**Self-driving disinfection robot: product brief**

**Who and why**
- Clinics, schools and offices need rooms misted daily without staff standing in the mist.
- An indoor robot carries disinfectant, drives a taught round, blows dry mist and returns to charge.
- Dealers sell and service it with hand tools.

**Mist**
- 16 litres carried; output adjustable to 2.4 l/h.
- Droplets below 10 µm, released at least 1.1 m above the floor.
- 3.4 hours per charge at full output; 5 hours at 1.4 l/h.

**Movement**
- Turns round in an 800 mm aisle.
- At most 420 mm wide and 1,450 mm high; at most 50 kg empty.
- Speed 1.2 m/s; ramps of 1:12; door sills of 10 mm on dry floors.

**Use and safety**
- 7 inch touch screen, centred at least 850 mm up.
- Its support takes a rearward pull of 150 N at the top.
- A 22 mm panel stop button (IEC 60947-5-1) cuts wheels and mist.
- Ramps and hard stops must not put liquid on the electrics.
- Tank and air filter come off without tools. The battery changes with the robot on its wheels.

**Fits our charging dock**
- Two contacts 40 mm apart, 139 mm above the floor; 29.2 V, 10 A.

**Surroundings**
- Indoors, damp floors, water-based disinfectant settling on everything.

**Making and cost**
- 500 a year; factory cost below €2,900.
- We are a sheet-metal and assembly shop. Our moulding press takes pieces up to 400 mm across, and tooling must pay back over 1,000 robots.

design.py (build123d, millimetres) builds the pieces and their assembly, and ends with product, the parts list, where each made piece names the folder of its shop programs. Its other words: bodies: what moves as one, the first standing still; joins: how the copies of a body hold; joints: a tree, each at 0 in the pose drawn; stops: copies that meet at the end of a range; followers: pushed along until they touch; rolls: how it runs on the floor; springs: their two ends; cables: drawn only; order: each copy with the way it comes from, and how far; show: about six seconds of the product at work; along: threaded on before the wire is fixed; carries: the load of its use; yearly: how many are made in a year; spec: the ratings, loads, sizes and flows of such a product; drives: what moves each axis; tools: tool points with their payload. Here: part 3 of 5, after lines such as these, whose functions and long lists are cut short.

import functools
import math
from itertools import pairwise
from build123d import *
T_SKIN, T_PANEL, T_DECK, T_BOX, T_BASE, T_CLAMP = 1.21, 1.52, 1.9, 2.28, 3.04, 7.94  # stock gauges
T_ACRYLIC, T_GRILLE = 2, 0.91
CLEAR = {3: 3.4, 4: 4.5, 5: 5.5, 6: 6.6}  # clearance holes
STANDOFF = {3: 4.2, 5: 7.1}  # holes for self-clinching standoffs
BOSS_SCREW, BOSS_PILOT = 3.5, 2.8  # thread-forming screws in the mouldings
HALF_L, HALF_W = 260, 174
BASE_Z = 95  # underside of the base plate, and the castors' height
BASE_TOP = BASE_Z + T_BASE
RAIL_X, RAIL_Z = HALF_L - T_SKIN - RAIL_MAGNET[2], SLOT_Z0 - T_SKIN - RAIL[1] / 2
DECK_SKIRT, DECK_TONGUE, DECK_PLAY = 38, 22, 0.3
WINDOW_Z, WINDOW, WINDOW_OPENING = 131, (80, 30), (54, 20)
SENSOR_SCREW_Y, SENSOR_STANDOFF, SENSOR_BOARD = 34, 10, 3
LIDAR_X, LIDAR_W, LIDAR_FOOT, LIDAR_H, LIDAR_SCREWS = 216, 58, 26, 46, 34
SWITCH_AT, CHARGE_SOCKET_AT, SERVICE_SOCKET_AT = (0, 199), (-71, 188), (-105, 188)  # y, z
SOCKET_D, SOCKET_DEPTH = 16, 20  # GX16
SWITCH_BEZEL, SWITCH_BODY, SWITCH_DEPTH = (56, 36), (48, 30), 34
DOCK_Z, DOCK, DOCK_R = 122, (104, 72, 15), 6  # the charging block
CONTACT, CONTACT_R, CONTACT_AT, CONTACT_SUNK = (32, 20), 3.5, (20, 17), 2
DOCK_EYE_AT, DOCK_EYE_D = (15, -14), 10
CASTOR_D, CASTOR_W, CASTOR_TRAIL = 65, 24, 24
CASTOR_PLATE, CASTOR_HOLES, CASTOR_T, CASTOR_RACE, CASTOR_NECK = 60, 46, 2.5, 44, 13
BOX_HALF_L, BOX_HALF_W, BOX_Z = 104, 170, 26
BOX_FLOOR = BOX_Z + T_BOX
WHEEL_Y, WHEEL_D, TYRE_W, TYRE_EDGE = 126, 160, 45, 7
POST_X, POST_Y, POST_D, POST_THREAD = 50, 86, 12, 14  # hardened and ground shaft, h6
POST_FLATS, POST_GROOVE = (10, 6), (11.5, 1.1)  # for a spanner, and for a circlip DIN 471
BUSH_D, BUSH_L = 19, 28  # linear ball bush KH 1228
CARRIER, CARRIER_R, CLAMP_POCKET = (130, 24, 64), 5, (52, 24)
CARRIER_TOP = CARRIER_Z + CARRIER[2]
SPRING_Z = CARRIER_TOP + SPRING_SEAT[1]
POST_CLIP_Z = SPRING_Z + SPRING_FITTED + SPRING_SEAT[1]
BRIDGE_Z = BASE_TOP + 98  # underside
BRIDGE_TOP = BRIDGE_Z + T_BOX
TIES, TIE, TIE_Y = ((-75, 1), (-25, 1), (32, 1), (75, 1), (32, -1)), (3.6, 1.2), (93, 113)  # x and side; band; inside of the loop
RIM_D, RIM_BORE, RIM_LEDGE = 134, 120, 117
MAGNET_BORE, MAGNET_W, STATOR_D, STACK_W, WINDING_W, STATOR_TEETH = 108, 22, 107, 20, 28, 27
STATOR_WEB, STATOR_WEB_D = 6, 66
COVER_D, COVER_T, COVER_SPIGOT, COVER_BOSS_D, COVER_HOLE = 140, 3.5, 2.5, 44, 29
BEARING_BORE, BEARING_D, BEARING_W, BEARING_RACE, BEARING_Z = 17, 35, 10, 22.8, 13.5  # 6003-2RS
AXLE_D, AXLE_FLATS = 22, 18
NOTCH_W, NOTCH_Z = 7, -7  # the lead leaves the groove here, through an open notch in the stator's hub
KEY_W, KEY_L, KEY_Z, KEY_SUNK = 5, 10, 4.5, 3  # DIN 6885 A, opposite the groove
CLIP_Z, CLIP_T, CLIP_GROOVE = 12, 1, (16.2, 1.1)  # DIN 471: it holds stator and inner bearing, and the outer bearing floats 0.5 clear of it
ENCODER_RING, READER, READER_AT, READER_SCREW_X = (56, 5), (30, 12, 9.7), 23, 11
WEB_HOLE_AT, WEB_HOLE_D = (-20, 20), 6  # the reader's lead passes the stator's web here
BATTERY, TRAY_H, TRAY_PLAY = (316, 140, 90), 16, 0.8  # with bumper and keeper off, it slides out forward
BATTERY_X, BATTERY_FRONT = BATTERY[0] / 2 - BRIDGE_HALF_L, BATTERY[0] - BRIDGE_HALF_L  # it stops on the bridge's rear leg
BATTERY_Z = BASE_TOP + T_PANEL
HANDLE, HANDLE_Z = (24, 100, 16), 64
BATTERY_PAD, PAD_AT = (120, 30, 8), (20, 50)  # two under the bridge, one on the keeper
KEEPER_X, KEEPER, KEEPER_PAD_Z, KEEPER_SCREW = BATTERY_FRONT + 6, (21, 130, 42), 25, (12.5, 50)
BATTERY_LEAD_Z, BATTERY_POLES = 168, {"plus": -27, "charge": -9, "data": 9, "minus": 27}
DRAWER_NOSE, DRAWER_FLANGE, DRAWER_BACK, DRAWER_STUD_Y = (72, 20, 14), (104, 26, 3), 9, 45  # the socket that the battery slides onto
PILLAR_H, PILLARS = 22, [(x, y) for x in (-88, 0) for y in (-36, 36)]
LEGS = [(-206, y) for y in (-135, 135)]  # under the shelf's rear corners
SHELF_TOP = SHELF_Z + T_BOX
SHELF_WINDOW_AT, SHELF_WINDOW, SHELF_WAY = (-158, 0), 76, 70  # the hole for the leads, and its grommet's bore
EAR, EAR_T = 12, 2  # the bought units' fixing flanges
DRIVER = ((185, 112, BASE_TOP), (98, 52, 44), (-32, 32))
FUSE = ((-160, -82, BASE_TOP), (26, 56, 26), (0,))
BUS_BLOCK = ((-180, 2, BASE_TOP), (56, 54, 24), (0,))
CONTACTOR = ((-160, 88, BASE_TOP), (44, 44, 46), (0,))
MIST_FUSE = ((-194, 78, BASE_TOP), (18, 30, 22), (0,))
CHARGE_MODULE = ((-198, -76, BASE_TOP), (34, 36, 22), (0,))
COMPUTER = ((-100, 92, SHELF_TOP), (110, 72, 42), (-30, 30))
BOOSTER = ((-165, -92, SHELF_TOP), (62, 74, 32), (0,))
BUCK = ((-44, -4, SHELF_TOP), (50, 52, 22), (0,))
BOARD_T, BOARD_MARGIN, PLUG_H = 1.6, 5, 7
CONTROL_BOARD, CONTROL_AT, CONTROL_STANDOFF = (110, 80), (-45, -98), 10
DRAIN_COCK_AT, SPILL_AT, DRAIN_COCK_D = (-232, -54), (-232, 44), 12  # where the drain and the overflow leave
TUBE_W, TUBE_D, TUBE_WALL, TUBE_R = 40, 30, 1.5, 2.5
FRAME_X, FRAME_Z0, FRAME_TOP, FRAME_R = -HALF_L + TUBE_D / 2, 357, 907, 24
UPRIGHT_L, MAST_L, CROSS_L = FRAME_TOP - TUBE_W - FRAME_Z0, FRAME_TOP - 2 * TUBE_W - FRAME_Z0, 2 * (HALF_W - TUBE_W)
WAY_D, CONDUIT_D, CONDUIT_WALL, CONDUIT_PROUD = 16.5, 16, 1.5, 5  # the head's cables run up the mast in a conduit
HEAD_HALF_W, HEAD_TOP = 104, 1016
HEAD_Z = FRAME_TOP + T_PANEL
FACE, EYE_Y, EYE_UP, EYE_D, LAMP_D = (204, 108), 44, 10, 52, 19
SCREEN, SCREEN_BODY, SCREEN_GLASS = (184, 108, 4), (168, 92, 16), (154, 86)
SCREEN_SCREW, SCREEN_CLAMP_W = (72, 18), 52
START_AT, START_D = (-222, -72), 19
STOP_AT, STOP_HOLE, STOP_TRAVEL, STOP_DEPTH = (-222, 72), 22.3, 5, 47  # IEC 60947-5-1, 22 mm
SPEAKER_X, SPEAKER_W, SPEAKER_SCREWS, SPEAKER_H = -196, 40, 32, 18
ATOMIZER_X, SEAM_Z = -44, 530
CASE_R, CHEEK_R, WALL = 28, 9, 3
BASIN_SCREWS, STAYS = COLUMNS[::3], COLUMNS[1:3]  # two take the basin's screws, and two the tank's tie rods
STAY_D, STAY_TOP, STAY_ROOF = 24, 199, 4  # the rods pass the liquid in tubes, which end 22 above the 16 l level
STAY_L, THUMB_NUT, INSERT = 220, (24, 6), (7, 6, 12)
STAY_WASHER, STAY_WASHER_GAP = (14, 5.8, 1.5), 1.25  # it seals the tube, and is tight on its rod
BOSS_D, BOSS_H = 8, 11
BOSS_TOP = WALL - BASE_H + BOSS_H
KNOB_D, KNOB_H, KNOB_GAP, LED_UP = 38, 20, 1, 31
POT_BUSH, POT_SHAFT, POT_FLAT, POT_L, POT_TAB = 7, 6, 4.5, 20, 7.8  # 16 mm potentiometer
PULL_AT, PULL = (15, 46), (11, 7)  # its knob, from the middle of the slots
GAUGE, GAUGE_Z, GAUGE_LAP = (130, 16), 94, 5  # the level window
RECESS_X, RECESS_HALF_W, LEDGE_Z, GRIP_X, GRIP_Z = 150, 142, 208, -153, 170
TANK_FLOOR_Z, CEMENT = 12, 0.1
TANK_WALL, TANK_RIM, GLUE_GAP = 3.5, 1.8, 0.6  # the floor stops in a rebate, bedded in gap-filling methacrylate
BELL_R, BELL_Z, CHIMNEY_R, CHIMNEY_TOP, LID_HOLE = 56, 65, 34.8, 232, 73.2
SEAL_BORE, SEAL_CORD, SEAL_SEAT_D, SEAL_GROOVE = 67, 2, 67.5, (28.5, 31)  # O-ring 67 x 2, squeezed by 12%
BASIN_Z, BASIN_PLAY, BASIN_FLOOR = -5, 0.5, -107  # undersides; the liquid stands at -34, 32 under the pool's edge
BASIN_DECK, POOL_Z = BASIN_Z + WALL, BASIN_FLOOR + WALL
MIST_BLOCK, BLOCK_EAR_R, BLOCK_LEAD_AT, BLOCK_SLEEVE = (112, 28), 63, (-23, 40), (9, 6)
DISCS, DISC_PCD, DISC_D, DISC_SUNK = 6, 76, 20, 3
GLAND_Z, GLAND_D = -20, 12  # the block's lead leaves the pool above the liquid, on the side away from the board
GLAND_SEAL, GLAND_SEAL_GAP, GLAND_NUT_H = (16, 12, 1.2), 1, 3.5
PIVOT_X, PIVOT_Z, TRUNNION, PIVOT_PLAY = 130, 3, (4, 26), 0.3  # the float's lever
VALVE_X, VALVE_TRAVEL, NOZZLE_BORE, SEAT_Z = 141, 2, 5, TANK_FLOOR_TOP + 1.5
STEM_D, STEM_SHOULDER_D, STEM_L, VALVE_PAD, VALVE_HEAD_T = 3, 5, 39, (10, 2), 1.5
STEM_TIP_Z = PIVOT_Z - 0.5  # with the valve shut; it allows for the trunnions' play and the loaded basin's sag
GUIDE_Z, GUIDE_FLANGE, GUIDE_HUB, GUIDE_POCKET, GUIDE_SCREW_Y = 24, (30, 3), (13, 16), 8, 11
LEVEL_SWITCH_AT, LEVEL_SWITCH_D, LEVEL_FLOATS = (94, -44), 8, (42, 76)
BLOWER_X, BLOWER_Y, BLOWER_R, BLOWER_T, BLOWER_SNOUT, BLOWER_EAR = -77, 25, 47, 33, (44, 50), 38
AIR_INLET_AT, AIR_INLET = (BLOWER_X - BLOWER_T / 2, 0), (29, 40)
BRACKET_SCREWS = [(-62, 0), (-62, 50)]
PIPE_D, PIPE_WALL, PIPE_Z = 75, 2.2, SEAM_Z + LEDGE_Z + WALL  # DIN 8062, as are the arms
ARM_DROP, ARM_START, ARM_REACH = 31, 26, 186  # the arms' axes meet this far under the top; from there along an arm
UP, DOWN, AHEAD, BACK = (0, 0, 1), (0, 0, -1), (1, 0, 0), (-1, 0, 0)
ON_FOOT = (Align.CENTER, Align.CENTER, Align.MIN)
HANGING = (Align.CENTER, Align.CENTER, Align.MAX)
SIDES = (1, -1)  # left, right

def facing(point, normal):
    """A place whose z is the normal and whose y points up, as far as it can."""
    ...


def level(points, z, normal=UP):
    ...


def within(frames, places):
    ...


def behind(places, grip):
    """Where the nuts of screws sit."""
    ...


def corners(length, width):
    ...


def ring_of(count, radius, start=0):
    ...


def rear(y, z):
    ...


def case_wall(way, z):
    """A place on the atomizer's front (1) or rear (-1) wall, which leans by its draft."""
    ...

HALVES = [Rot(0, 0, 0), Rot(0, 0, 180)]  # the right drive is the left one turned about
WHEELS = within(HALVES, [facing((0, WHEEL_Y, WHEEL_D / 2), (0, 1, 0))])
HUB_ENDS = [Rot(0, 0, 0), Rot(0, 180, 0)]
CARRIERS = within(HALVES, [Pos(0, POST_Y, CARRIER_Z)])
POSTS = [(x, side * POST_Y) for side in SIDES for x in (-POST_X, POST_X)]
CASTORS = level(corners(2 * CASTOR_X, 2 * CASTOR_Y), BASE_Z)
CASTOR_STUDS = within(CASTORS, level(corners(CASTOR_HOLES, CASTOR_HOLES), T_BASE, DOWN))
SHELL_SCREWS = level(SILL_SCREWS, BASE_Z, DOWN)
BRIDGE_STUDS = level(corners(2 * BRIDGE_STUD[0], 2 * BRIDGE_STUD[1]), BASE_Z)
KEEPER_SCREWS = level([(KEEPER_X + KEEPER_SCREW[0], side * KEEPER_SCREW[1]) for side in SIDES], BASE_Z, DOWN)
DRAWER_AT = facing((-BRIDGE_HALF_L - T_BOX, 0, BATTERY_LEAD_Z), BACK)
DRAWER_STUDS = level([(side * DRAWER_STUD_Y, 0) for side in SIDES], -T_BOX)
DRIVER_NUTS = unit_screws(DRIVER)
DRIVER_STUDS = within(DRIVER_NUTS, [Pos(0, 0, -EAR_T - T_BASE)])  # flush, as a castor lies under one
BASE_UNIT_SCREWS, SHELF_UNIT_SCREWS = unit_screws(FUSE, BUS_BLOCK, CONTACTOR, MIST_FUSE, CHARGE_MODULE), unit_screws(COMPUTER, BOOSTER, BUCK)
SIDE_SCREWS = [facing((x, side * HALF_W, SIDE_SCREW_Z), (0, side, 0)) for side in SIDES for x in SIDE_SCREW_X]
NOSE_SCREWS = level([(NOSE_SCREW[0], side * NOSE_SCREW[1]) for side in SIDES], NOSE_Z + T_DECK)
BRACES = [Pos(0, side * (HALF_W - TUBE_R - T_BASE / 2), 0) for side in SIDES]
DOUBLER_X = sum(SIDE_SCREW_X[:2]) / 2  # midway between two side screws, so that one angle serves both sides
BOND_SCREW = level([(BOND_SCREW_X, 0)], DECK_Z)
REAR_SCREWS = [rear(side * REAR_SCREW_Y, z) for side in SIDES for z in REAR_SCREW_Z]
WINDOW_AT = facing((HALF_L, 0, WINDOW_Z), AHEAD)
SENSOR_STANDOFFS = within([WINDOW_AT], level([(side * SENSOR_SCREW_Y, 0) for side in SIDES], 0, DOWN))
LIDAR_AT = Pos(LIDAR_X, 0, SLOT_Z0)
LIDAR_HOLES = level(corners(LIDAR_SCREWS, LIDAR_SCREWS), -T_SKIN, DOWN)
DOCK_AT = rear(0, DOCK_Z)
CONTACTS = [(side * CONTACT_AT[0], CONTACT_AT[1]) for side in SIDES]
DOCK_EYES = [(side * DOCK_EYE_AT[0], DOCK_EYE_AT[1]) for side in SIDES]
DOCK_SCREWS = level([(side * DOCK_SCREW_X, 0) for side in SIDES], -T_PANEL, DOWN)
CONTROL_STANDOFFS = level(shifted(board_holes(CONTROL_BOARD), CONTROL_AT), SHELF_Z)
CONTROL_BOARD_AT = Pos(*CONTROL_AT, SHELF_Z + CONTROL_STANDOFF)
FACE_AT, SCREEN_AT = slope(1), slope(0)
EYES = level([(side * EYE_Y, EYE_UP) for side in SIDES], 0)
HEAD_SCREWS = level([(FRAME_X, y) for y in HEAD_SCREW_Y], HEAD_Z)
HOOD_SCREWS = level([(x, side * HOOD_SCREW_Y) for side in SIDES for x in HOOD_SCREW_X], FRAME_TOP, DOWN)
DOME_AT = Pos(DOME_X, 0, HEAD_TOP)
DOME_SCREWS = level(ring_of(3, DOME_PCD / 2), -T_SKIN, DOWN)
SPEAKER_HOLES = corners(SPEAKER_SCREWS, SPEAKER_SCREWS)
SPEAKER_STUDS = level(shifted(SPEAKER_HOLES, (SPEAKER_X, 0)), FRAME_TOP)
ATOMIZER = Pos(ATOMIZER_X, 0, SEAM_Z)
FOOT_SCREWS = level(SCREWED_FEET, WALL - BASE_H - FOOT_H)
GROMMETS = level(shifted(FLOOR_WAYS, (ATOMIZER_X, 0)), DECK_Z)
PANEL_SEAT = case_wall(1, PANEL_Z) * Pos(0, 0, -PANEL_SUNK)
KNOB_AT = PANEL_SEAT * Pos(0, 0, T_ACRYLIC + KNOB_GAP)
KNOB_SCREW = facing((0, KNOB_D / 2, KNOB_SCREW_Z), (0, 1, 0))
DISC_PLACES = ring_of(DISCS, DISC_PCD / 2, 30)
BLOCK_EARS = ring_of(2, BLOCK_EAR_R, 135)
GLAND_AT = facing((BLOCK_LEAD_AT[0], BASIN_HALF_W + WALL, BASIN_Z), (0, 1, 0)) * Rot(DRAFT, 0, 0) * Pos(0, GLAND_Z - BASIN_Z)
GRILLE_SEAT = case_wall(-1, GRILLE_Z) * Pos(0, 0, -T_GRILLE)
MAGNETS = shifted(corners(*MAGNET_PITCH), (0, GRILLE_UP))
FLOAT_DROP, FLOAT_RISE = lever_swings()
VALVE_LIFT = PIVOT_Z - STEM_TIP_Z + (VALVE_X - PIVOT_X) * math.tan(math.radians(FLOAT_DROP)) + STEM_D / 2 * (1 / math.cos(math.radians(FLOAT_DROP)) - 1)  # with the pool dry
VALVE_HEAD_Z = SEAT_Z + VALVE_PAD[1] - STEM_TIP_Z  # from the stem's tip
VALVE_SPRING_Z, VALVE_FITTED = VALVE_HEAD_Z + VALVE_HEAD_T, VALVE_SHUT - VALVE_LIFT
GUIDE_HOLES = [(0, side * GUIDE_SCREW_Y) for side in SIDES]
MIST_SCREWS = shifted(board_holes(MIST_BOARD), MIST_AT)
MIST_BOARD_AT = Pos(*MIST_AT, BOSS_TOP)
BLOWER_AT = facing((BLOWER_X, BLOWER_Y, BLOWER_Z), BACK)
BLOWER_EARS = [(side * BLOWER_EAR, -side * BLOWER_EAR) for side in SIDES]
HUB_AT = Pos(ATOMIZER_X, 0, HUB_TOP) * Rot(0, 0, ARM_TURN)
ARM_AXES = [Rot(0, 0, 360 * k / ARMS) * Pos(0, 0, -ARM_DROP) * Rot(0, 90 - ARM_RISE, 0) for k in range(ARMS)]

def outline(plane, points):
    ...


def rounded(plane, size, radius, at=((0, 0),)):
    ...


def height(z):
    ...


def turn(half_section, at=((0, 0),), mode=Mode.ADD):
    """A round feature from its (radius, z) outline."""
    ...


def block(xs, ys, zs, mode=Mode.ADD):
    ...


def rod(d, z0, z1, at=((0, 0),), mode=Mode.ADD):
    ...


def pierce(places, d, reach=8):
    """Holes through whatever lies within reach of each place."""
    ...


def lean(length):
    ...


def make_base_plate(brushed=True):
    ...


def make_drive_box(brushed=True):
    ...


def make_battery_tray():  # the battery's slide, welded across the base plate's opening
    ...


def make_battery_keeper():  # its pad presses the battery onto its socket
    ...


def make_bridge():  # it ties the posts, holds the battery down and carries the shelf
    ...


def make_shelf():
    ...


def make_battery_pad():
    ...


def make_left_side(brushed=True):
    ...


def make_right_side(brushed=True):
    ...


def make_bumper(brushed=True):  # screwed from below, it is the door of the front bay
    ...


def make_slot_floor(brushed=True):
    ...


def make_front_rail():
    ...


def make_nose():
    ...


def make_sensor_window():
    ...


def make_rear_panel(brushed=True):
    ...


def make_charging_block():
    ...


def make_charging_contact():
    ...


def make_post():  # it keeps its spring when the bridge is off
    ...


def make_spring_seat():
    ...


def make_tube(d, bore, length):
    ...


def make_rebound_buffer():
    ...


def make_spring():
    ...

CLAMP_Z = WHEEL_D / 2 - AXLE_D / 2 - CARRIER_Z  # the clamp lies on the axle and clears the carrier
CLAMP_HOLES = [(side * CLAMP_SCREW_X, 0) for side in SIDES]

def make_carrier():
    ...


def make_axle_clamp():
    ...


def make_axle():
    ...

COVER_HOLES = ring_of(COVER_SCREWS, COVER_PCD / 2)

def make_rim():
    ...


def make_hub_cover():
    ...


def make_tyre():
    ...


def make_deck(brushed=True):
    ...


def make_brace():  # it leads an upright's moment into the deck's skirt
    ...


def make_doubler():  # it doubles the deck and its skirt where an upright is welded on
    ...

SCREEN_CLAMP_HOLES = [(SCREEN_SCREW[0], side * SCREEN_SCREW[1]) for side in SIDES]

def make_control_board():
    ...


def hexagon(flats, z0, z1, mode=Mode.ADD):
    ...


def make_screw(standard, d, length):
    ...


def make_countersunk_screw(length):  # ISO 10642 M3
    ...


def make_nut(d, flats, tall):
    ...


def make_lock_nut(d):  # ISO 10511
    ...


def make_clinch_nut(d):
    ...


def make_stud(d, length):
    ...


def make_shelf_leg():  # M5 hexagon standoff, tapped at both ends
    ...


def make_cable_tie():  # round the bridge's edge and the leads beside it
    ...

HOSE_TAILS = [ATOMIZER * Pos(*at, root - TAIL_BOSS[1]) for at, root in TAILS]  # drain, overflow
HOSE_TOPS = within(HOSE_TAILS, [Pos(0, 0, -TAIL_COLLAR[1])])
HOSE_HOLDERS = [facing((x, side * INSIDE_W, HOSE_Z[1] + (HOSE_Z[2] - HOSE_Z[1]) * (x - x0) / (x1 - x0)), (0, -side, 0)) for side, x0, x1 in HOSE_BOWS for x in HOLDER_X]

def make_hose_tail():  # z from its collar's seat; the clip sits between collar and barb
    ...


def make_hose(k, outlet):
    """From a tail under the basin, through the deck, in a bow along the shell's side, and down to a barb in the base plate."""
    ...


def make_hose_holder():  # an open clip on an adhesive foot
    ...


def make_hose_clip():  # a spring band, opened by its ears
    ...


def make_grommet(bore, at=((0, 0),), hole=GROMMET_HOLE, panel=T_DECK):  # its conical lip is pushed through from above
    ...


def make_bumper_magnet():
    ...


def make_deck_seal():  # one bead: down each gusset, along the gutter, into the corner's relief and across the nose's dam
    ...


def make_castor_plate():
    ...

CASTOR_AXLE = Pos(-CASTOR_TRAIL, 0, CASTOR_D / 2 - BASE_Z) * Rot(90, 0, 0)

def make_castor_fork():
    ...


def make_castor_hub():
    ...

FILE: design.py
def make_castor_tread():
    with BuildPart() as tread:
        Cylinder(CASTOR_D / 2, CASTOR_W)
        fillet(tread.edges().filter_by(GeomType.CIRCLE), 5)
        Hole(CASTOR_D / 2 - 7)
    return tread.part


def make_bush():  # its rows of balls and its lip seals are not drawn
    with BuildPart() as bush:
        rod(BUSH_D, -BUSH_L, 0)
        Hole(POST_D / 2)
        chamfer(bush.edges().filter_by(GeomType.CIRCLE), 0.6)
    return bush.part


def make_bearing_outer():
    with BuildPart() as ring:
        rod(BEARING_D, 0, BEARING_W)
        rod(BEARING_RACE + 0.1, 0, BEARING_W, mode=Mode.SUBTRACT)
        for z in (0, BEARING_W - 0.3):  # the seals lie in from the faces
            rod(BEARING_D - 5, z, z + 0.3, mode=Mode.SUBTRACT)
    return ring.part


def make_key():
    with BuildPart() as key:
        with BuildSketch():
            SlotOverall(KEY_L, KEY_W)
        extrude(amount=KEY_W)
        chamfer(key.edges().filter_by(Plane.XY), 0.3)
    return key.part

def make_circlip(shaft):  # DIN 471
    inner, back, lug, gap = {BEARING_BORE: (CLIP_GROOVE[0] / 2, 2.3, (3.4, 3.8), 3.3), POST_D: (POST_GROOVE[0] / 2, 1.8, (3, 3.3), 2)}[shaft]
    lug_x = (gap + lug[0]) / 2
    with BuildPart() as clip:
        with BuildSketch():
            with Locations((0, 0.2 * back)):
                Circle(inner + 0.8 * back)  # it thins toward its lugs
            with Locations(*[(side * lug_x, -inner) for side in SIDES]):
                Rectangle(lug[0], 2 * lug[1])
            Circle(inner + lug[1], mode=Mode.INTERSECT)
            Circle(inner, mode=Mode.SUBTRACT)
            Rectangle(gap, 2 * inner, align=(Align.CENTER, Align.MAX), mode=Mode.SUBTRACT)
            with Locations(*[(side * lug_x, -inner - 1.5) for side in SIDES]):
                Circle(1.7 / 2, mode=Mode.SUBTRACT)  # for the pliers
        extrude(amount=CLIP_T)
    return clip.part


READER_HOLES = [(side * READER_SCREW_X, READER_AT) for side in SIDES]


def make_stator():
    tooth_r = (STATOR_D + STATOR_WEB_D) / 4 + 1
    with BuildPart() as stator:
        rod(STATOR_D, -STACK_W / 2, STACK_W / 2)
        with PolarLocations(STATOR_D / 2, STATOR_TEETH, 180 / STATOR_TEETH):
            Box(5, 2, STACK_W, mode=Mode.SUBTRACT)  # slot openings
        with PolarLocations(tooth_r, STATOR_TEETH):
            Box(12, 7, WINDING_W)  # coils
        for side in SIDES:
            rod(STATOR_WEB_D, side * STATOR_WEB / 2, side * STACK_W / 2, mode=Mode.SUBTRACT)
        rod(28, 1 - BEARING_Z, CLIP_Z)
        rod(AXLE_D, -BEARING_Z, CLIP_Z)  # its hub lies on the inner bearing
        Hole(BEARING_BORE / 2)
        block((-KEY_W / 2, KEY_W / 2), (-BEARING_BORE / 2 - 2.3, 0), (-BEARING_Z, BEARING_Z), Mode.SUBTRACT)
        with BuildSketch(Plane.XZ):  # the lead lies in this notch and in the axle's groove while the stator slides on
            with Locations((0, -BEARING_Z)):
                SlotCenterToCenter(2 * (BEARING_Z + NOTCH_Z), NOTCH_W, rotation=90)
        extrude(amount=-BEARING_BORE, mode=Mode.SUBTRACT)
        pierce(level(READER_HOLES, 0), 3)
        pierce(level([WEB_HOLE_AT], 0), WEB_HOLE_D)
    return stator.part


def make_magnet_ring():
    with BuildPart() as ring:
        rod(RIM_BORE - 0.06, -MAGNET_W / 2, MAGNET_W / 2)
        Hole(MAGNET_BORE / 2)
        with PolarLocations(MAGNET_BORE / 2, 30):
            Box(5, 1, MAGNET_W, mode=Mode.SUBTRACT)  # gaps between the thirty magnets
    return ring.part


def make_encoder_reader():
    with BuildPart() as reader:
        Box(READER[0], READER[1], BOARD_T, align=ON_FOOT)
        Box(12, READER[1] - 2, READER[2], align=ON_FOOT)
        pierce(level([(x, 0) for x, _ in READER_HOLES], 0), 3.2)
    return reader.part


def make_battery():
    end, (reach, width, strap) = BATTERY[0] / 2, HANDLE
    with BuildPart() as battery:
        for inset, mode in ((0, Mode.ADD), (2, Mode.SUBTRACT)):
            extrude(rounded(height(HANDLE_Z), (2 * (reach - inset), width - 2 * inset), 12 - inset, [(end, 0)]), strap, mode=mode)
        with BuildPart() as case:
            Box(*BATTERY, align=ON_FOOT)
            fillet(case.edges(), 5)
        plug = Plane(facing((-end, 0, BATTERY_LEAD_Z - BATTERY_Z), BACK))
        extrude(rounded(plug, [size + 0.6 for size in DRAWER_NOSE], 3), -DRAWER_NOSE[2], mode=Mode.SUBTRACT)  # its contacts lie sunk in here
    return battery.part


def make_battery_socket():  # z from the bridge's rear face, rearward
    with BuildPart() as drawer:
        extrude(rounded(height(DRAWER_BACK), DRAWER_NOSE, 3), -DRAWER_BACK - DRAWER_NOSE[2])
        chamfer(drawer.edges().group_by(Axis.Z)[0], 2)  # it finds the battery's plug
        extrude(rounded(Plane.XY, DRAWER_FLANGE, 4), DRAWER_FLANGE[2])
        pierce(DRAWER_STUDS, CLEAR[4])
    return drawer.part


def unit_foot(unit):
    _, (length, width, _), row = unit
    extrude(rounded(Plane.XY, (length, width + 2 * EAR), 3), EAR_T)
    pierce(level([(x, side * (width + EAR) / 2) for x in row for side in SIDES], 0), CLEAR[4])


def make_finned_unit(unit, fins):
    """The computer or a converter: a metal case with cooling fins, and sockets at both ends."""
    length, width, tall = unit[1]
    with BuildPart() as case:
        unit_foot(unit)
        Box(length, width, tall, align=ON_FOOT)
        with Locations((0, 0, tall)):
            with GridLocations(0, width / (fins + 0.4), 1, fins):
                Box(length, 0.6 * width / fins, tall / 2.5, mode=Mode.SUBTRACT)
        with Locations((0, 0, tall / 2 - 3)):
            with GridLocations(length, width / 4, 2, 4):
                Box(3, width / 6, 7, mode=Mode.SUBTRACT)
    return case.part


def make_terminal_unit(unit, terminals):
    """The servo driver, a fuse holder, the bus block, contactor or charge module: a case with terminals on top."""
    length, width, tall = unit[1]
    with BuildPart() as case:
        unit_foot(unit)
        extrude(rounded(Plane.XY, (length, width), 4), tall - 4)
        rod(9, tall - 4, tall, terminals)
    return case.part


DRIVER_TERMINALS = {"left": (12, -7.5), "right": (-12, -20), "supply": (-36, 12), "bus": (12, 12)}
FUSE_TERMINALS = {"in": (0, 16), "out": (0, -16)}
MIST_FUSE_TERMINALS = {"in": (0, 8), "out": (0, -8)}
CHARGE_TERMINALS = {"dock plus": (-9, -10), "dock minus": (9, -10), "socket": (-9, 10), "battery": (9, 10), "signal": (0, 0)}
BUS_TERMINALS = {(row, k): (18 * (row - 1), 13 * (k - 1.5)) for row in range(3) for k in range(4)}
CONTACTOR_TERMINALS = {"in": (0, -13), "drives": (13, 12), "mist": (13, -1), "coil": (-13, 8)}


def make_lidar():
    with BuildPart() as lidar:
        extrude(rounded(Plane.XY, (LIDAR_W, LIDAR_W), 6), LIDAR_FOOT)
        turn([(0, LIDAR_FOOT), (LIDAR_W / 2 - 1, LIDAR_FOOT), (LIDAR_W / 2 - 3, LIDAR_H - 2), (LIDAR_W / 2 - 5, LIDAR_H), (0, LIDAR_H)])
        rod(3, 0, 8, corners(LIDAR_SCREWS, LIDAR_SCREWS), Mode.SUBTRACT)
    return lidar.part


def make_range_sensor():
    with BuildPart() as sensor:
        extrude(rounded(Plane.XY, (2 * SENSOR_SCREW_Y + 10, 22), 3), -SENSOR_BOARD)
        extrude(rounded(Plane.XY, [size - 3 for size in WINDOW_OPENING], 3), SENSOR_STANDOFF - 1)
        rod(9, SENSOR_STANDOFF - 2, SENSOR_STANDOFF, [(-16, 0), (0, 0), (16, 0)], Mode.SUBTRACT)
        pierce(level([(side * SENSOR_SCREW_Y, 0) for side in SIDES], 0), CLEAR[3])
    return sensor.part


def make_panel_fitting(d, head_d, head_h, depth, mouth=None):
    """A threaded barrel under a bezel; the panel's front is z = 0. mouth: the diameter and depth of its opening."""
    with BuildPart() as fitting:
        rod(head_d, 0, head_h)
        chamfer(fitting.edges().group_by(Axis.Z)[-1], 0.8)
        rod(d, -depth, 0)
        if mouth:
            rod(mouth[0], head_h - mouth[1], head_h, mode=Mode.SUBTRACT)
    return fitting.part


STOP_COLLAR, STOP_HEAD, STOP_RISE, STOP_STEM, STOP_BLOCK = (29.5, 8), (40, 13), 27, 18.04, (10, 38)


def make_stop_body():
    with BuildPart() as body:
        rod(STOP_COLLAR[0], 0, STOP_COLLAR[1])
        fillet(body.edges().group_by(Axis.Z)[-1], 1.2)
        rod(22, -13, 0)
        turn([(7.5, -13), (9, -13), (9, -17), (9.4, -17), (8.7, -18.5), (7.5, -18.5)])  # the contacts clip on behind this barb
        for size in ((22, 3), (3, 22)):
            extrude(rounded(height(-13), size, 0.5), -6, mode=Mode.SUBTRACT)
        rod(STOP_STEM + 0.3, STOP_COLLAR[1] - STOP_TRAVEL - 1, STOP_COLLAR[1], mode=Mode.SUBTRACT)  # the head's stem slides here
    return body.part


def make_stop_head():
    with BuildPart() as head:
        rod(STOP_HEAD[0], STOP_RISE - STOP_HEAD[1], STOP_RISE)
        fillet(head.edges().group_by(Axis.Z)[-1], STOP_HEAD[1] / 2)
        fillet(head.edges().group_by(Axis.Z)[0], 1.5)
        rod(STOP_STEM, STOP_COLLAR[1] - 0.8, STOP_RISE - 2.8)
        with BuildSketch(height(STOP_RISE)):  # arrows that show the way to turn
            for a, (x, y) in zip((0, 120, 240), ring_of(3, 7.6)):
                SlotArc(CenterArc((0, 0), 7.6, a, 60), 1.4)
                with Locations(Location((x, y, 0), (0, 0, a + 30))):
                    RegularPolygon(2.8, 3)
        extrude(amount=-0.7, mode=Mode.SUBTRACT)
    return head.part


def make_stop_contacts():
    pitch, length = STOP_BLOCK
    with BuildPart() as contacts:
        extrude(rounded(height(-13), (STOP_COLLAR[0], STOP_COLLAR[0]), 2), -6)  # coupling on the body's end
        turn([(0, -13), (9.05, -13), (9.05, -17), (9.6, -17), (9.6, -18.7), (0, -18.7)], mode=Mode.SUBTRACT)
        block((-9.6, 9.6), (-1.4, 1.4), (-19, -13.5))  # this key lies between the barb's fingers
        with Locations((0, 0, -19)):
            with GridLocations(pitch, 0, 2, 1):
                Box(pitch - 0.3, length, STOP_DEPTH - 19, align=HANGING)
        with Locations((0, 0, 8 - STOP_DEPTH)):
            with GridLocations(pitch, length, 2, 2):
                Box(4.5, 12, 4.5, mode=Mode.SUBTRACT)  # the wire goes in at the block's end
        screws = corners(pitch, length - 10)
        rod(6.5, -STOP_DEPTH, 3 - STOP_DEPTH, screws, Mode.SUBTRACT)
        rod(5.5, 1 - STOP_DEPTH, 3.4 - STOP_DEPTH, screws)  # terminal screws, sunk
        with Locations(*level(screws, 1 - STOP_DEPTH)):
            Box(5.5, 1, 1.6, mode=Mode.SUBTRACT)
    return contacts.part


def make_push_cap():
    with BuildPart() as cap:
        rod(14.5, -2, 7)
        fillet(cap.edges().group_by(Axis.Z)[-1], 1.5)
    return cap.part


def make_switch_body():
    with BuildPart() as body:
        extrude(rounded(Plane.XY, SWITCH_BEZEL, 3), 3)
        Box(*SWITCH_BODY, SWITCH_DEPTH, align=HANGING)
        for side in SIDES:  # spring catches
            x = side * SWITCH_BODY[0] / 2
            extrude(outline(Plane.XZ, [(x, -T_PANEL), (x + side * 0.7, -T_PANEL), (x, -10)]), 8, both=True)
            block((x - side * 1.2, x - side * 2.7), (-SWITCH_BODY[1], SWITCH_BODY[1]), (-0.5, -16), Mode.SUBTRACT)
        block((-19.2, 19.2), (-12.2, 12.2), (-7, 3), Mode.SUBTRACT)
    return body.part


def make_switch_rocker():
    with BuildPart() as rocker:
        extrude(outline(Plane.XZ, [(-18, -2), (0, -6.9), (18, -2), (18, 8), (0, 4.5), (-18, 4)]), 12.1, both=True)
    return rocker.part


def make_dock_eye():
    with BuildPart() as eye:
        rod(DOCK_EYE_D - 0.1, 0, DOCK[2] + 0.5)
        fillet(eye.edges().group_by(Axis.Z)[-1], 1)
    return eye.part


def make_eye_lamp():
    with BuildPart() as lamp:
        rod(22, 0, 4.5)
        fillet(lamp.edges().group_by(Axis.Z)[-1], 4)
        rod(LAMP_D, -22, 0)
    return lamp.part


def make_screen():
    with BuildPart() as screen:
        extrude(rounded(Plane.XY, SCREEN, 4), SCREEN[2])
        extrude(rounded(Plane.XY, SCREEN_BODY, 2), -SCREEN_BODY[2])
        extrude(rounded(height(SCREEN[2]), SCREEN_GLASS, 1), -1, mode=Mode.SUBTRACT)
        rod(3, -SCREEN_BODY[2], 7 - SCREEN_BODY[2], corners(2 * SCREEN_SCREW[0], 2 * SCREEN_SCREW[1]), Mode.SUBTRACT)
    return screen.part


def make_screen_glass():
    with BuildPart() as glass:
        extrude(rounded(height(SCREEN[2]), SCREEN_GLASS, 1), -1)
    return glass.part


def make_antenna():
    with BuildPart() as antenna:
        rod(36, 0, 30)
        fillet(antenna.edges().group_by(Axis.Z)[-1], 8)
    return antenna.part


def make_speaker():
    with BuildPart() as speaker:
        extrude(rounded(Plane.XY, (SPEAKER_W, SPEAKER_W), 3), 2)
        turn([(0, 2), (18, 2), (12, 10), (12, SPEAKER_H), (0, SPEAKER_H)])
        turn([(0, 0), (17, 0), (5, 6), (0, 4)], mode=Mode.SUBTRACT)
        pierce(level(SPEAKER_HOLES, 0), CLEAR[3])
    return speaker.part


def make_hose_outlet(tap):
    """A bulkhead barb; the drain's ends in a twist tap."""
    with BuildPart() as outlet:
        hexagon(17, -8, 0)
        rod(DRAIN_COCK_D, 0, 10)
        turn([(0, 10), (3.5, 10), (3.5, 19), (4, 19), (3.2, 24), (0, 24)])  # barb
        if tap:
            turn([(0, -8), (8, -8), (8, -19), (4, -20), (4, -26), (0, -26)])
        rod(5, -8, 24, mode=Mode.SUBTRACT)
    return outlet.part


def make_mist_block():
    d, tall = MIST_BLOCK
    with BuildPart() as case:
        rod(d, 0, tall)
        fillet(case.edges().filter_by(GeomType.CIRCLE), 2)
        with BuildSketch(height(BOSS_H)):
            SlotCenterPoint((0, 0), BLOCK_EARS[0], BOSS_D + 2)
        extrude(amount=EAR_T)
        pierce(level(BLOCK_EARS, BOSS_H), BOSS_SCREW + 0.5)
        rod(DISC_D + 8, tall, tall + 1, DISC_PLACES)  # these collars unscrew to change the discs
        rod(DISC_D, tall - DISC_SUNK, tall + 1, DISC_PLACES, Mode.SUBTRACT)
        rod(BLOCK_SLEEVE[0], tall, tall + BLOCK_SLEEVE[1], [BLOCK_LEAD_AT])
    return case.part


def make_gland():  # M12 x 1.5
    with BuildPart() as gland:
        rod(GLAND_D, -8, 5.5)
        hexagon(15, 0, 3.5)
        turn([(0, 5.5), (8.4, 5.5), (8.4, 16), (6, 22), (0, 22)])  # dome nut
        Hole(6.5 / 2)
    return gland.part


def make_level_switch():  # the lower float tells a dry pool, the upper one a valve that leaks
    with BuildPart() as switch:
        rod(LEVEL_SWITCH_D, -12, 0)
        rod(14, 0, 4)
        rod(6, 4, LEVEL_FLOATS[1] + 20)
        for z in LEVEL_FLOATS:
            rod(16, z, z + 15)
            rod(10, z + 19, z + 21)
    return switch.part


def make_blower_housing():
    wide, top = BLOWER_SNOUT
    with BuildPart() as housing:
        rod(2 * BLOWER_R, 0, BLOWER_T)
        block((BLOWER_R - wide, BLOWER_R), (0, top), (0, BLOWER_T))
        block((BLOWER_R - wide - 3, BLOWER_R + 3), (top - 2.8, top), (-3, BLOWER_T + 3))  # the outlet's flange
        Box(2 * math.hypot(BLOWER_EAR, BLOWER_EAR), 9, BLOWER_T, rotation=(0, 0, -45), align=ON_FOOT)
        rod(9.5, 0, BLOWER_T, BLOWER_EARS)
        rod(2 * BLOWER_R - 4, 2, BLOWER_T - 2, mode=Mode.SUBTRACT)
        block((BLOWER_R - wide + 2, BLOWER_R - 2), (0, top), (2, BLOWER_T - 2), Mode.SUBTRACT)
        rod(62, 2, BLOWER_T, mode=Mode.SUBTRACT)  # inlet
        rod(26, 2, 16)  # the motor's stator
        rod(CLEAR[4], 0, BLOWER_T, BLOWER_EARS, Mode.SUBTRACT)
    return housing.part


def make_blower_impeller():
    with BuildPart() as impeller:
        rod(76, 3, 4.5)
        rod(32, 3, 18)
        with Locations((0, 0, 4.5)):
            with PolarLocations(33.5, 20):
                Box(9, 1, BLOWER_T - 8, rotation=(0, 0, 25), align=ON_FOOT)
        rod(26.1, 3, 16.05, mode=Mode.SUBTRACT)
    return impeller.part


def make_pot_body():
    with BuildPart() as body:
        rod(16.5, -8.5, 0)
        rod(POT_BUSH, 0, 7)
        block((-7, 7), (-17.5, 0), (-3.8, -2))  # the track's board and lugs
        block((POT_TAB - 0.45, POT_TAB + 0.45), (-1.2, 1.2), (-0.5, 1.5))
        rod(POT_SHAFT + 0.12, -1.5, 7, mode=Mode.SUBTRACT)
    return body.part


def make_pot_shaft():
    with BuildPart() as shaft:
        rod(POT_SHAFT, -1.4, POT_L)
        block((-POT_SHAFT, POT_SHAFT), (POT_FLAT - POT_SHAFT / 2, POT_SHAFT), (POT_L - 10, POT_L), Mode.SUBTRACT)
    return shaft.part


def make_led():
    with BuildPart() as led:
        rod(5, 0, 8.6)
        fillet(led.edges().group_by(Axis.Z)[-1], 2.4)
        rod(5.8, 0, 1)
        Box(3, 0.5, 4, align=HANGING)
    return led.part


# ================================================================ where the copies stand
HERE = [Pos()]
COVERS = within(WHEELS, HUB_ENDS)  # outer, inner
CLAMPS = within(CARRIERS, [Pos(0, 0, CLAMP_Z)])
BEARINGS = within(COVERS, [Pos(0, 0, BEARING_Z)])
CASTOR_WHEELS = within(CASTORS, [CASTOR_AXLE])
STOP_BUTTON, MAIN_SWITCH, START_BUTTON = level([STOP_AT], HEAD_TOP), [rear(*SWITCH_AT)], level([START_AT], HEAD_TOP)
CONTACT_TOP = DOCK[2] - CONTACT_SUNK + T_BASE
EYE_PLACES = within([FACE_AT], EYES)
SCREEN_CLAMPS = within([SCREEN_AT], HALVES)
FRAME_TOP_AT = [Pos(FRAME_X, 0, FRAME_TOP)]
BLOCK_AT, GLAND = ATOMIZER * Pos(0, 0, POOL_Z), [ATOMIZER * GLAND_AT]
BLOWER = [ATOMIZER * BLOWER_AT]
BLOWER_SCREWS = within(BLOWER, level(BLOWER_EARS, BLOWER_T))
PANEL_AT, GRILLE_AT = ATOMIZER * PANEL_SEAT, ATOMIZER * GRILLE_SEAT
RAIL_AT = [facing((RAIL_X, 0, RAIL_Z), AHEAD)]
FLOAT_AT = ATOMIZER * Pos(PIVOT_X, 0, PIVOT_Z) * Rot(0, -FLOAT_DROP, 0)
VALVE_AT, GUIDE_AT = ATOMIZER * Pos(VALVE_X, 0, STEM_TIP_Z + VALVE_LIFT), ATOMIZER * Pos(VALVE_X, 0, GUIDE_Z)
STAY_TOPS, LID_AT = within([ATOMIZER], level(STAYS, STAY_TOP)), [ATOMIZER * Pos(0, 0, LEDGE_Z)]
STAY_NUTS = within(STAY_TOPS, [Pos(0, 0, STAY_WASHER_GAP)])
LEVEL_SWITCH = [ATOMIZER * Pos(*LEVEL_SWITCH_AT, POOL_Z)]
OUTLETS = level([DRAIN_COCK_AT, SPILL_AT], BASE_Z)  # drain, overflow
CONTACT_BACKS = within([DOCK_AT], level(CONTACTS, 0, DOWN))
PIPE_AT = [Pos(ATOMIZER_X, 0, PIPE_Z)]

AT = {
    "Base plate": HERE, "Drive box": HERE, "Bridge": HERE, "Shelf": HERE,
    "Battery tray": HERE, "Battery": [Pos(BATTERY_X, 0, BATTERY_Z)], "Battery keeper": HERE,
    "Battery pad": [*level([(PAD_AT[0], side * PAD_AT[1]) for side in SIDES], BRIDGE_Z, DOWN), facing((KEEPER_X, 0, BASE_TOP + KEEPER_PAD_Z), BACK)],
    "Battery socket": [DRAWER_AT], "Battery socket stud": within([DRAWER_AT], DRAWER_STUDS),
    "Battery socket nut": within(within([DRAWER_AT], DRAWER_STUDS), [Pos(0, 0, T_BOX + DRAWER_FLANGE[2])]),
    "Keeper screw": KEEPER_SCREWS, "Keeper nut": behind(KEEPER_SCREWS, T_BASE + T_DECK),
    "Bridge stud": BRIDGE_STUDS, "Bridge nut": within(BRIDGE_STUDS, [Pos(0, 0, T_BASE + T_BOX)]), "Cable tie": [Pos(x, 0, 0) * HALVES[side < 0] for x, side in TIES],
    "Castor plate": CASTORS, "Castor fork": CASTORS, "Castor hub": CASTOR_WHEELS, "Castor tread": CASTOR_WHEELS,
    "Castor stud": CASTOR_STUDS, "Castor nut": within(CASTOR_STUDS, [Pos(0, 0, T_BASE + CASTOR_T)]),
    "Post": level(POSTS, BOX_FLOOR), "Rebound buffer": level(POSTS, BOX_FLOOR), "Spring": level(POSTS, SPRING_Z),
    "Spring seat": level(POSTS, CARRIER_TOP) + level(POSTS, POST_CLIP_Z, DOWN), "Post circlip": within(level(POSTS, POST_CLIP_Z), [Rot(0, 0, 90)]),
    "Post foot screw": level(POSTS, BOX_Z, DOWN), "Post top screw": level(POSTS, BRIDGE_TOP),
    "Carrier": CARRIERS, "Axle clamp": CLAMPS, "Clamp screw": within(CLAMPS, level(CLAMP_HOLES, -T_CLAMP, DOWN)),
    "Bush": within(CARRIERS, [facing((side * POST_X, 0, z), way) for side in SIDES for z, way in ((0, DOWN), (CARRIER[2], UP))]),
    "Axle": WHEELS, "Stator key": within(WHEELS, [Location(Plane((0, KEY_SUNK - BEARING_BORE / 2, KEY_Z), UP, (0, -1, 0)))]), "Motor stator": WHEELS, "Motor rotor": WHEELS, "Rim": WHEELS, "Tyre": WHEELS,
    "Hub cover": COVERS, "Cover screw": within(COVERS, level(COVER_HOLES, TYRE_W / 2 + COVER_T)),
    "Bearing inner ring": BEARINGS, "Bearing outer ring": BEARINGS,
    "Axle circlip": within(WHEELS, [Pos(0, 0, CLIP_Z)]),
    "Encoder ring": within(WHEELS, [Pos(0, 0, TYRE_W / 2 - COVER_SPIGOT - ENCODER_RING[1] - 1.5)]),
    "Encoder reader": within(WHEELS, [Pos(0, READER_AT, STATOR_WEB / 2)]),
    "Reader screw": within(WHEELS, level(READER_HOLES, STATOR_WEB / 2 + BOARD_T)),
    "Servo driver": [Pos(DRIVER[0])], "Fuse holder": [Pos(FUSE[0])], "Bus block": [Pos(BUS_BLOCK[0])], "Contactor": [Pos(CONTACTOR[0])],
    "Mist fuse": [Pos(MIST_FUSE[0])], "Charge module": [Pos(CHARGE_MODULE[0])], "Driver stud": DRIVER_STUDS, "Driver nut": DRIVER_NUTS,
    "Base unit screw": BASE_UNIT_SCREWS, "Base unit nut": behind(BASE_UNIT_SCREWS, EAR_T + T_BASE),
    "Computer": [Pos(COMPUTER[0])], "Boost converter": [Pos(BOOSTER[0])], "Buck converter": [Pos(BUCK[0])],
    "Shelf unit screw": SHELF_UNIT_SCREWS, "Shelf unit nut": behind(SHELF_UNIT_SCREWS, EAR_T + T_BOX), "Shelf grommet": level([SHELF_WINDOW_AT], SHELF_TOP),
    "Pillar": level(PILLARS, BRIDGE_Z), "Leg stud": level(LEGS, BASE_Z), "Shelf leg": level(LEGS, BASE_TOP), "Shelf screw": level(PILLARS + LEGS, SHELF_TOP),
    "Control board": [CONTROL_BOARD_AT], "Board standoff": CONTROL_STANDOFFS,
    "Board screw": within(CONTROL_STANDOFFS, [Pos(0, 0, CONTROL_STANDOFF + BOARD_T)]),
    "Drain cock": OUTLETS[:1], "Overflow outlet": OUTLETS[1:], "Outlet nut": within(OUTLETS, [Pos(0, 0, T_BASE)]),
    "Drain hose": HERE, "Overflow hose": HERE, "Hose tail": HOSE_TAILS, "Hose holder": HOSE_HOLDERS,
    "Hose clip": [clip for top, end in zip(HOSE_TOPS, OUTLETS) for clip in (top * Pos(0, 0, -3.5), end * Pos(0, 0, 15))],
    "Left side": HERE, "Right side": HERE, "Bumper": HERE, "Slot floor": HERE, "Nose": HERE, "Front rail": RAIL_AT, "Bumper magnet": RAIL_AT,
    "Shell screw": SHELL_SCREWS, "Sill nut": behind(SHELL_SCREWS, T_BASE + T_SKIN),
    "Lidar": [LIDAR_AT], "Lidar screw": within([LIDAR_AT], LIDAR_HOLES),
    "Sensor window": [WINDOW_AT], "Sensor standoff": SENSOR_STANDOFFS, "Range sensor": [WINDOW_AT * Pos(0, 0, -SENSOR_STANDOFF)],
    "Sensor screw": within(SENSOR_STANDOFFS, [Pos(0, 0, SENSOR_STANDOFF + SENSOR_BOARD)]),
    "Rear panel": HERE, "Rear screw": REAR_SCREWS, "Jamb nut": behind(REAR_SCREWS, T_PANEL + T_SKIN),
    "Stop button body": STOP_BUTTON, "Stop button head": STOP_BUTTON, "Stop button contacts": STOP_BUTTON, "Stop button nut": behind(STOP_BUTTON, T_SKIN),
    "Main switch": MAIN_SWITCH, "Main switch rocker": MAIN_SWITCH,
    "Charge socket": [rear(*CHARGE_SOCKET_AT)], "Service socket": [rear(*SERVICE_SOCKET_AT)],
    "Socket nut": behind([rear(*CHARGE_SOCKET_AT), rear(*SERVICE_SOCKET_AT)], T_PANEL),
    "Charging block": [DOCK_AT], "Block screw": within([DOCK_AT], DOCK_SCREWS), "Dock receiver": within([DOCK_AT], level(DOCK_EYES, 0)),
    "Charging contact": within([DOCK_AT], level(CONTACTS, DOCK[2] - CONTACT_SUNK)),
    "Contact stud": within([DOCK_AT], level(CONTACTS, CONTACT_TOP, DOWN)), "Contact nut": CONTACT_BACKS, "Lug nut": within(CONTACT_BACKS, [Pos(0, 0, 3.2)]),
    "Deck": HERE, "Side screw": SIDE_SCREWS, "Nose screw": NOSE_SCREWS, "Bonding screw": BOND_SCREW, "Bonding nut": behind(BOND_SCREW, T_DECK + 2),
    "Deck nut": behind(SIDE_SCREWS, T_SKIN + DECK_PLAY + T_DECK) + behind(BOND_SCREW, T_DECK), "Nose nut": behind(NOSE_SCREWS, T_DECK + T_SKIN),
    "Brace": BRACES, "Doubler": within([Pos(DOUBLER_X, 0, 0)], HALVES), "Deck seal": HERE,
    "Foot screw": within([ATOMIZER], FOOT_SCREWS), "Foot nut": behind(within([ATOMIZER], FOOT_SCREWS), WALL + T_DECK),
    "Cable grommet": GROMMETS[:1], "Grommet": GROMMETS[1:],
    "Upright": [Pos(FRAME_X, side * (HALF_W - TUBE_W / 2), FRAME_Z0) for side in SIDES], "Mast": [Pos(FRAME_X, 0, FRAME_Z0 + TUBE_W)],
    "Cross tube": [Pos(FRAME_X, CROSS_L / 2, FRAME_Z0 + TUBE_W / 2) * Rot(90, 0, 0)], "Top bar": FRAME_TOP_AT, "Top cap": FRAME_TOP_AT,
    "Conduit": [Pos(FRAME_X, 0, FRAME_Z0 - CONDUIT_PROUD)], "Head floor": HERE, "Head screw": HEAD_SCREWS, "Head nut": behind(HEAD_SCREWS, 2 * T_PANEL),
    "Hood": HERE, "Left cheek": HERE, "Right cheek": HERE, "Hood screw": HOOD_SCREWS, "Hood nut": behind(HOOD_SCREWS, T_PANEL + T_SKIN),
    "Face plate": [FACE_AT], "Eye ring": within(EYE_PLACES, [Pos(0, 0, T_ACRYLIC)]), "Eye lamp": within(EYE_PLACES, [Pos(0, 0, 2 * T_ACRYLIC)]),
    "Lamp nut": behind(EYE_PLACES, T_SKIN),
    "Screen": [SCREEN_AT], "Screen glass": [SCREEN_AT], "Screen clamp": SCREEN_CLAMPS,
    "Screen screw": within(SCREEN_CLAMPS, level(SCREEN_CLAMP_HOLES, -SCREEN_BODY[2] - T_SKIN, DOWN)),
    "Antenna dome": [DOME_AT], "Antenna": [DOME_AT], "Dome screw": within([DOME_AT], DOME_SCREWS),

    "Start button": START_BUTTON, "Start button cap": START_BUTTON, "Start button nut": behind(START_BUTTON, T_SKIN),
    "Speaker": [Pos(SPEAKER_X, 0, HEAD_Z)], "Speaker stud": SPEAKER_STUDS, "Speaker nut": within(SPEAKER_STUDS, [Pos(0, 0, T_PANEL + 2)]),
    "Atomizer base": [ATOMIZER], "Basin": [ATOMIZER], "Tank": [ATOMIZER], "Tank floor": [ATOMIZER],
    "Basin screw": within([ATOMIZER], level(BASIN_SCREWS, BASIN_DECK)),
    "Filter grille": [GRILLE_AT], "Air filter": [GRILLE_AT], "Grille knob": [GRILLE_AT * Pos(*PULL_AT, T_GRILLE)], "Grille magnet": within([GRILLE_AT], level(MAGNETS, 0)),
    "Tank insert": within([ATOMIZER], level(STAYS, BASIN_Z)), "Tank washer": STAY_TOPS, "Tank nut": STAY_NUTS, "Tank rod": within(STAY_NUTS, [Pos(0, 0, THUMB_NUT[1])]),
    "Mist block": [BLOCK_AT], "Mist block screw": within([BLOCK_AT], level(BLOCK_EARS, BOSS_H + EAR_T)),
    "Gland seal": GLAND, "Gland": within(GLAND, [Pos(0, 0, GLAND_SEAL_GAP)]), "Gland nut": behind(GLAND, WALL + lean(WALL)),
    "Float": [FLOAT_AT], "Float lid": [FLOAT_AT], "Chamber gasket": [ATOMIZER * Pos(0, 0, TANK_FLOOR_Z)],
    "Valve stem": [VALVE_AT], "Valve pad": [VALVE_AT * Pos(0, 0, VALVE_HEAD_Z - VALVE_PAD[1])], "Valve spring": [VALVE_AT * Pos(0, 0, VALVE_SPRING_Z)],
    "Valve guide": [GUIDE_AT], "Guide screw": within([GUIDE_AT], level(GUIDE_HOLES, GUIDE_FLANGE[1])),
    "Level switch": LEVEL_SWITCH, "Level switch nut": behind(LEVEL_SWITCH, WALL),
    "Blower housing": BLOWER, "Blower impeller": BLOWER, "Blower screw": BLOWER_SCREWS, "Blower nut": behind(BLOWER_SCREWS, BLOWER_T + T_SKIN),
    "Blower bracket": [ATOMIZER], "Bracket screw": within([ATOMIZER], level(BRACKET_SCREWS, BOSS_TOP + T_SKIN)),
    "Blower gasket": [ATOMIZER * Pos(*AIR_INLET_AT, BASIN_Z)],
    "Mist board": [ATOMIZER * MIST_BOARD_AT], "Mist board screw": within([ATOMIZER], level(MIST_SCREWS, BOSS_TOP + BOARD_T)),
    "Control plate": [PANEL_AT], "Potentiometer": [PANEL_AT], "Potentiometer shaft": [PANEL_AT], "Potentiometer nut": [PANEL_AT * Pos(0, 0, T_ACRYLIC)],
    "Mist lamp": [PANEL_AT * Pos(0, LED_UP, -1)], "Knob": [ATOMIZER * KNOB_AT],
    "Knob screw": [ATOMIZER * KNOB_AT * KNOB_SCREW * Pos(0, 0, POT_FLAT - POT_SHAFT / 2 + 16 - KNOB_D / 2)],
    "Level window": [ATOMIZER * case_wall(1, GAUGE_Z) * Pos(0, 0, -TANK_WALL)], "Lid": LID_AT, "Lid seal": LID_AT,
    "Pipe spigot": [ATOMIZER * Pos(0, 0, CHIMNEY_TOP)], "Pipe seal": [ATOMIZER * Pos(0, 0, CHIMNEY_TOP + sum(SEAL_GROOVE) / 2)],
    "Collar": PIPE_AT, "Pipe": PIPE_AT, "Outlet hub": [HUB_AT], "Outlet arm": within(within([HUB_AT], ARM_AXES), [Pos(0, 0, ARM_START)]),
}


def placed(name, piece):
    return [place * piece for place in AT[name]]


if __name__ == "__main__":
    assembly = Compound(children=[
        *placed("Base plate", make_base_plate()),  # Base plate
        *placed("Drive box", make_drive_box()),  # Drive box
        *placed("Battery tray", make_battery_tray()),  # Battery tray
        *placed("Bridge", make_bridge()),  # Bridge
        *placed("Bridge stud", make_stud(6, 15)),  # Bridge stud
        *placed("Bridge nut", make_lock_nut(6)),  # Bridge nut
        *placed("Cable tie", make_cable_tie()),  # Cable tie
        *placed("Battery", make_battery()),  # Battery
        *placed("Battery pad", make_battery_pad()),  # Battery pad
        *placed("Battery socket", make_battery_socket()),  # Battery socket
        *placed("Battery socket stud", make_stud(4, 12)),  # Battery socket stud
        *placed("Battery socket nut", make_lock_nut(4)),  # Battery socket nut
        *placed("Battery keeper", make_battery_keeper()),  # Battery keeper
        *placed("Keeper screw", make_screw("ISO7380", 5, 10)),  # Keeper screw
        *placed("Keeper nut", make_clinch_nut(5)),  # Keeper nut
        *placed("Castor plate", make_castor_plate()),  # Castor plate
        *placed("Castor fork", make_castor_fork()),  # Castor fork
        *placed("Castor hub", make_castor_hub()),  # Castor hub
        *placed("Castor tread", make_castor_tread()),  # Castor tread
        *placed("Castor stud", make_stud(6, 15)),  # Castor stud
        *placed("Castor nut", make_lock_nut(6)),  # Castor nut
        *placed("Post", make_post()),  # Post
        *placed("Post foot screw", make_screw("ISO7380", 6, 12)),  # Post foot screw
        *placed("Post top screw", make_screw("ISO7380", 6, 12)),  # Post top screw
        *placed("Rebound buffer", make_rebound_buffer()),  # Rebound buffer
        *placed("Spring", make_spring()),  # Spring
        *placed("Spring seat", make_spring_seat()),  # Spring seat
        *placed("Post circlip", make_circlip(POST_D)),  # Post circlip
        *placed("Carrier", make_carrier()),  # Carrier
        *placed("Bush", make_bush()),  # Bush
        *placed("Axle clamp", make_axle_clamp()),  # Axle clamp
        *placed("Clamp screw", make_screw("ISO7380", 6, 20)),  # Clamp screw
        *placed("Axle", make_axle()),  # Axle
        *placed("Stator key", make_key()),  # Stator key
        *placed("Motor stator", make_stator()),  # Motor stator
        *placed("Motor rotor", make_magnet_ring()),  # Motor rotor
        *placed("Rim", make_rim()),  # Rim
        *placed("Tyre", make_tyre()),  # Tyre
        *placed("Hub cover", make_hub_cover()),  # Hub cover
        *placed("Cover screw", make_countersunk_screw(10)),  # Cover screw
        *placed("Bearing inner ring", make_tube(BEARING_RACE, BEARING_BORE, BEARING_W)),  # Bearing inner ring
        *placed("Bearing outer ring", make_bearing_outer()),  # Bearing outer ring
        *placed("Axle circlip", make_circlip(BEARING_BORE)),  # Axle circlip
        *placed("Encoder ring", make_tube(ENCODER_RING[0], COVER_BOSS_D + 0.06, ENCODER_RING[1] + 1.5)),  # Encoder ring
        *placed("Encoder reader", make_encoder_reader()),  # Encoder reader
        *placed("Reader screw", make_screw("ISO4762", 3, 6)),  # Reader screw
        *placed("Servo driver", make_terminal_unit(DRIVER, DRIVER_TERMINALS.values())),  # Servo driver
        *placed("Driver stud", make_stud(4, 12)),  # Driver stud
        *placed("Driver nut", make_lock_nut(4)),  # Driver nut
        *placed("Fuse holder", make_terminal_unit(FUSE, FUSE_TERMINALS.values())),  # Fuse holder
        *placed("Bus block", make_terminal_unit(BUS_BLOCK, BUS_TERMINALS.values())),  # Bus block
        *placed("Contactor", make_terminal_unit(CONTACTOR, CONTACTOR_TERMINALS.values())),  # Contactor
        *placed("Mist fuse", make_terminal_unit(MIST_FUSE, MIST_FUSE_TERMINALS.values())),  # Mist fuse
        *placed("Charge module", make_terminal_unit(CHARGE_MODULE, CHARGE_TERMINALS.values())),  # Charge module
        *placed("Base unit screw", make_screw("ISO7380", 4, 8)),  # Base unit screw
        *placed("Base unit nut", make_clinch_nut(4)),  # Base unit nut
        *placed("Drain cock", make_hose_outlet(True)),  # Drain cock
        *placed("Overflow outlet", make_hose_outlet(False)),  # Overflow outlet
        *placed("Outlet nut", make_nut(DRAIN_COCK_D, 17, 4)),  # Outlet nut
        *placed("Drain hose", make_hose(0, DRAIN_COCK_AT)),  # Drain hose
        *placed("Overflow hose", make_hose(1, SPILL_AT)),  # Overflow hose
        *placed("Hose clip", make_hose_clip()),  # Hose clip
        *placed("Hose tail", make_hose_tail()),  # Hose tail
        *placed("Hose holder", make_hose_holder()),  # Hose holder
        *placed("Pillar", make_tube(STANDOFF[5], 5, PILLAR_H)),  # Pillar
        *placed("Leg stud", make_stud(5, 12)),  # Leg stud
        *placed("Shelf leg", make_shelf_leg()),  # Shelf leg
        *placed("Shelf", make_shelf()),  # Shelf
        *placed("Shelf screw", make_screw("ISO7380", 5, 10)),  # Shelf screw
        *placed("Shelf grommet", make_grommet(SHELF_WAY, hole=SHELF_WINDOW, panel=T_BOX)),  # Shelf grommet
        *placed("Computer", make_finned_unit(COMPUTER, 8)),  # Computer
        *placed("Boost converter", make_finned_unit(BOOSTER, 7)),  # Boost converter
        *placed("Buck converter", make_finned_unit(BUCK, 5)),  # Buck converter
        *placed("Shelf unit screw", make_screw("ISO7380", 4, 8)),  # Shelf unit screw
        *placed("Shelf unit nut", make_clinch_nut(4)),  # Shelf unit nut
        *placed("Control board", make_control_board()),  # Control board
        *placed("Board standoff", make_tube(STANDOFF[3], 3, CONTROL_STANDOFF)),  # Board standoff
        *placed("Board screw", make_screw("ISO7380", 3, 6)),  # Board screw
        *placed("Left side", make_left_side()),  # Left side
        *placed("Right side", make_right_side()),  # Right side
        *placed("Bumper", make_bumper()),  # Bumper
        *placed("Slot floor", make_slot_floor()),  # Slot floor
        *placed("Nose", make_nose()),  # Nose
        *placed("Nose nut", make_clinch_nut(4)),  # Nose nut
        *placed("Front rail", make_front_rail()),  # Front rail
        *placed("Bumper magnet", make_bumper_magnet()),  # Bumper magnet
        *placed("Sill nut", make_clinch_nut(4)),  # Sill nut
        *placed("Jamb nut", make_clinch_nut(4)),  # Jamb nut
        *placed("Shell screw", make_screw("ISO7380", 4, 8)),  # Shell screw
        *placed("Lidar", make_lidar()),  # Lidar
        *placed("Lidar screw", make_screw("ISO7380", 3, 6)),  # Lidar screw
        *placed("Sensor window", make_sensor_window()),  # Sensor window
        *placed("Sensor standoff", make_tube(STANDOFF[3], 3, SENSOR_STANDOFF)),  # Sensor standoff
        *placed("Range sensor", make_range_sensor()),  # Range sensor
        *placed("Sensor screw", make_screw("ISO7380", 3, 8)),  # Sensor screw
        *placed("Rear panel", make_rear_panel()),  # Rear panel
        *placed("Rear screw", make_screw("ISO7380", 4, 8)),  # Rear screw
        *placed("Stop button body", make_stop_body()),  # Stop button body
        *placed("Stop button head", make_stop_head()),  # Stop button head
        *placed("Stop button contacts", make_stop_contacts()),  # Stop button contacts
        *placed("Stop button nut", make_nut(22, 27, 6)),  # Stop button nut
        *placed("Main switch", make_switch_body()),  # Main switch
        *placed("Main switch rocker", make_switch_rocker()),  # Main switch rocker
        *placed("Charge socket", make_panel_fitting(SOCKET_D, 19, 4, SOCKET_DEPTH, (13.2, 9))),  # Charge socket
        *placed("Service socket", make_panel_fitting(SOCKET_D, 19, 4, SOCKET_DEPTH, (13.2, 9))),  # Service socket
        *placed("Socket nut", make_nut(SOCKET_D, 19, 3)),  # Socket nut
        *placed("Charging block", make_charging_block()),  # Charging block
        *placed("Block screw", make_screw("ISO7380", 4, 10)),  # Block screw
        *placed("Charging contact", make_charging_contact()),  # Charging contact
        *placed("Contact stud", make_stud(4, 25)),  # Contact stud
        *placed("Contact nut", make_nut(4, 7, 3.2)),  # Contact nut
        *placed("Lug nut", make_nut(4, 7, 3.2)),  # Lug nut
        *placed("Dock receiver", make_dock_eye()),  # Dock receiver
        *placed("Deck", make_deck()),  # Deck
        *placed("Brace", make_brace()),  # Brace
        *placed("Doubler", make_doubler()),  # Doubler
        *placed("Deck seal", make_deck_seal()),  # Deck seal
        *placed("Deck nut", make_clinch_nut(4)),  # Deck nut
        *placed("Foot nut", make_clinch_nut(5)),  # Foot nut
        *placed("Side screw", make_screw("ISO7380", 4, 8)),  # Side screw
        *placed("Nose screw", make_screw("ISO7380", 4, 8)),  # Nose screw
        *placed("Bonding screw", make_screw("ISO7380", 4, 8)),  # Bonding screw
        *placed("Bonding nut", make_nut(4, 7, 3.2)),  # Bonding nut
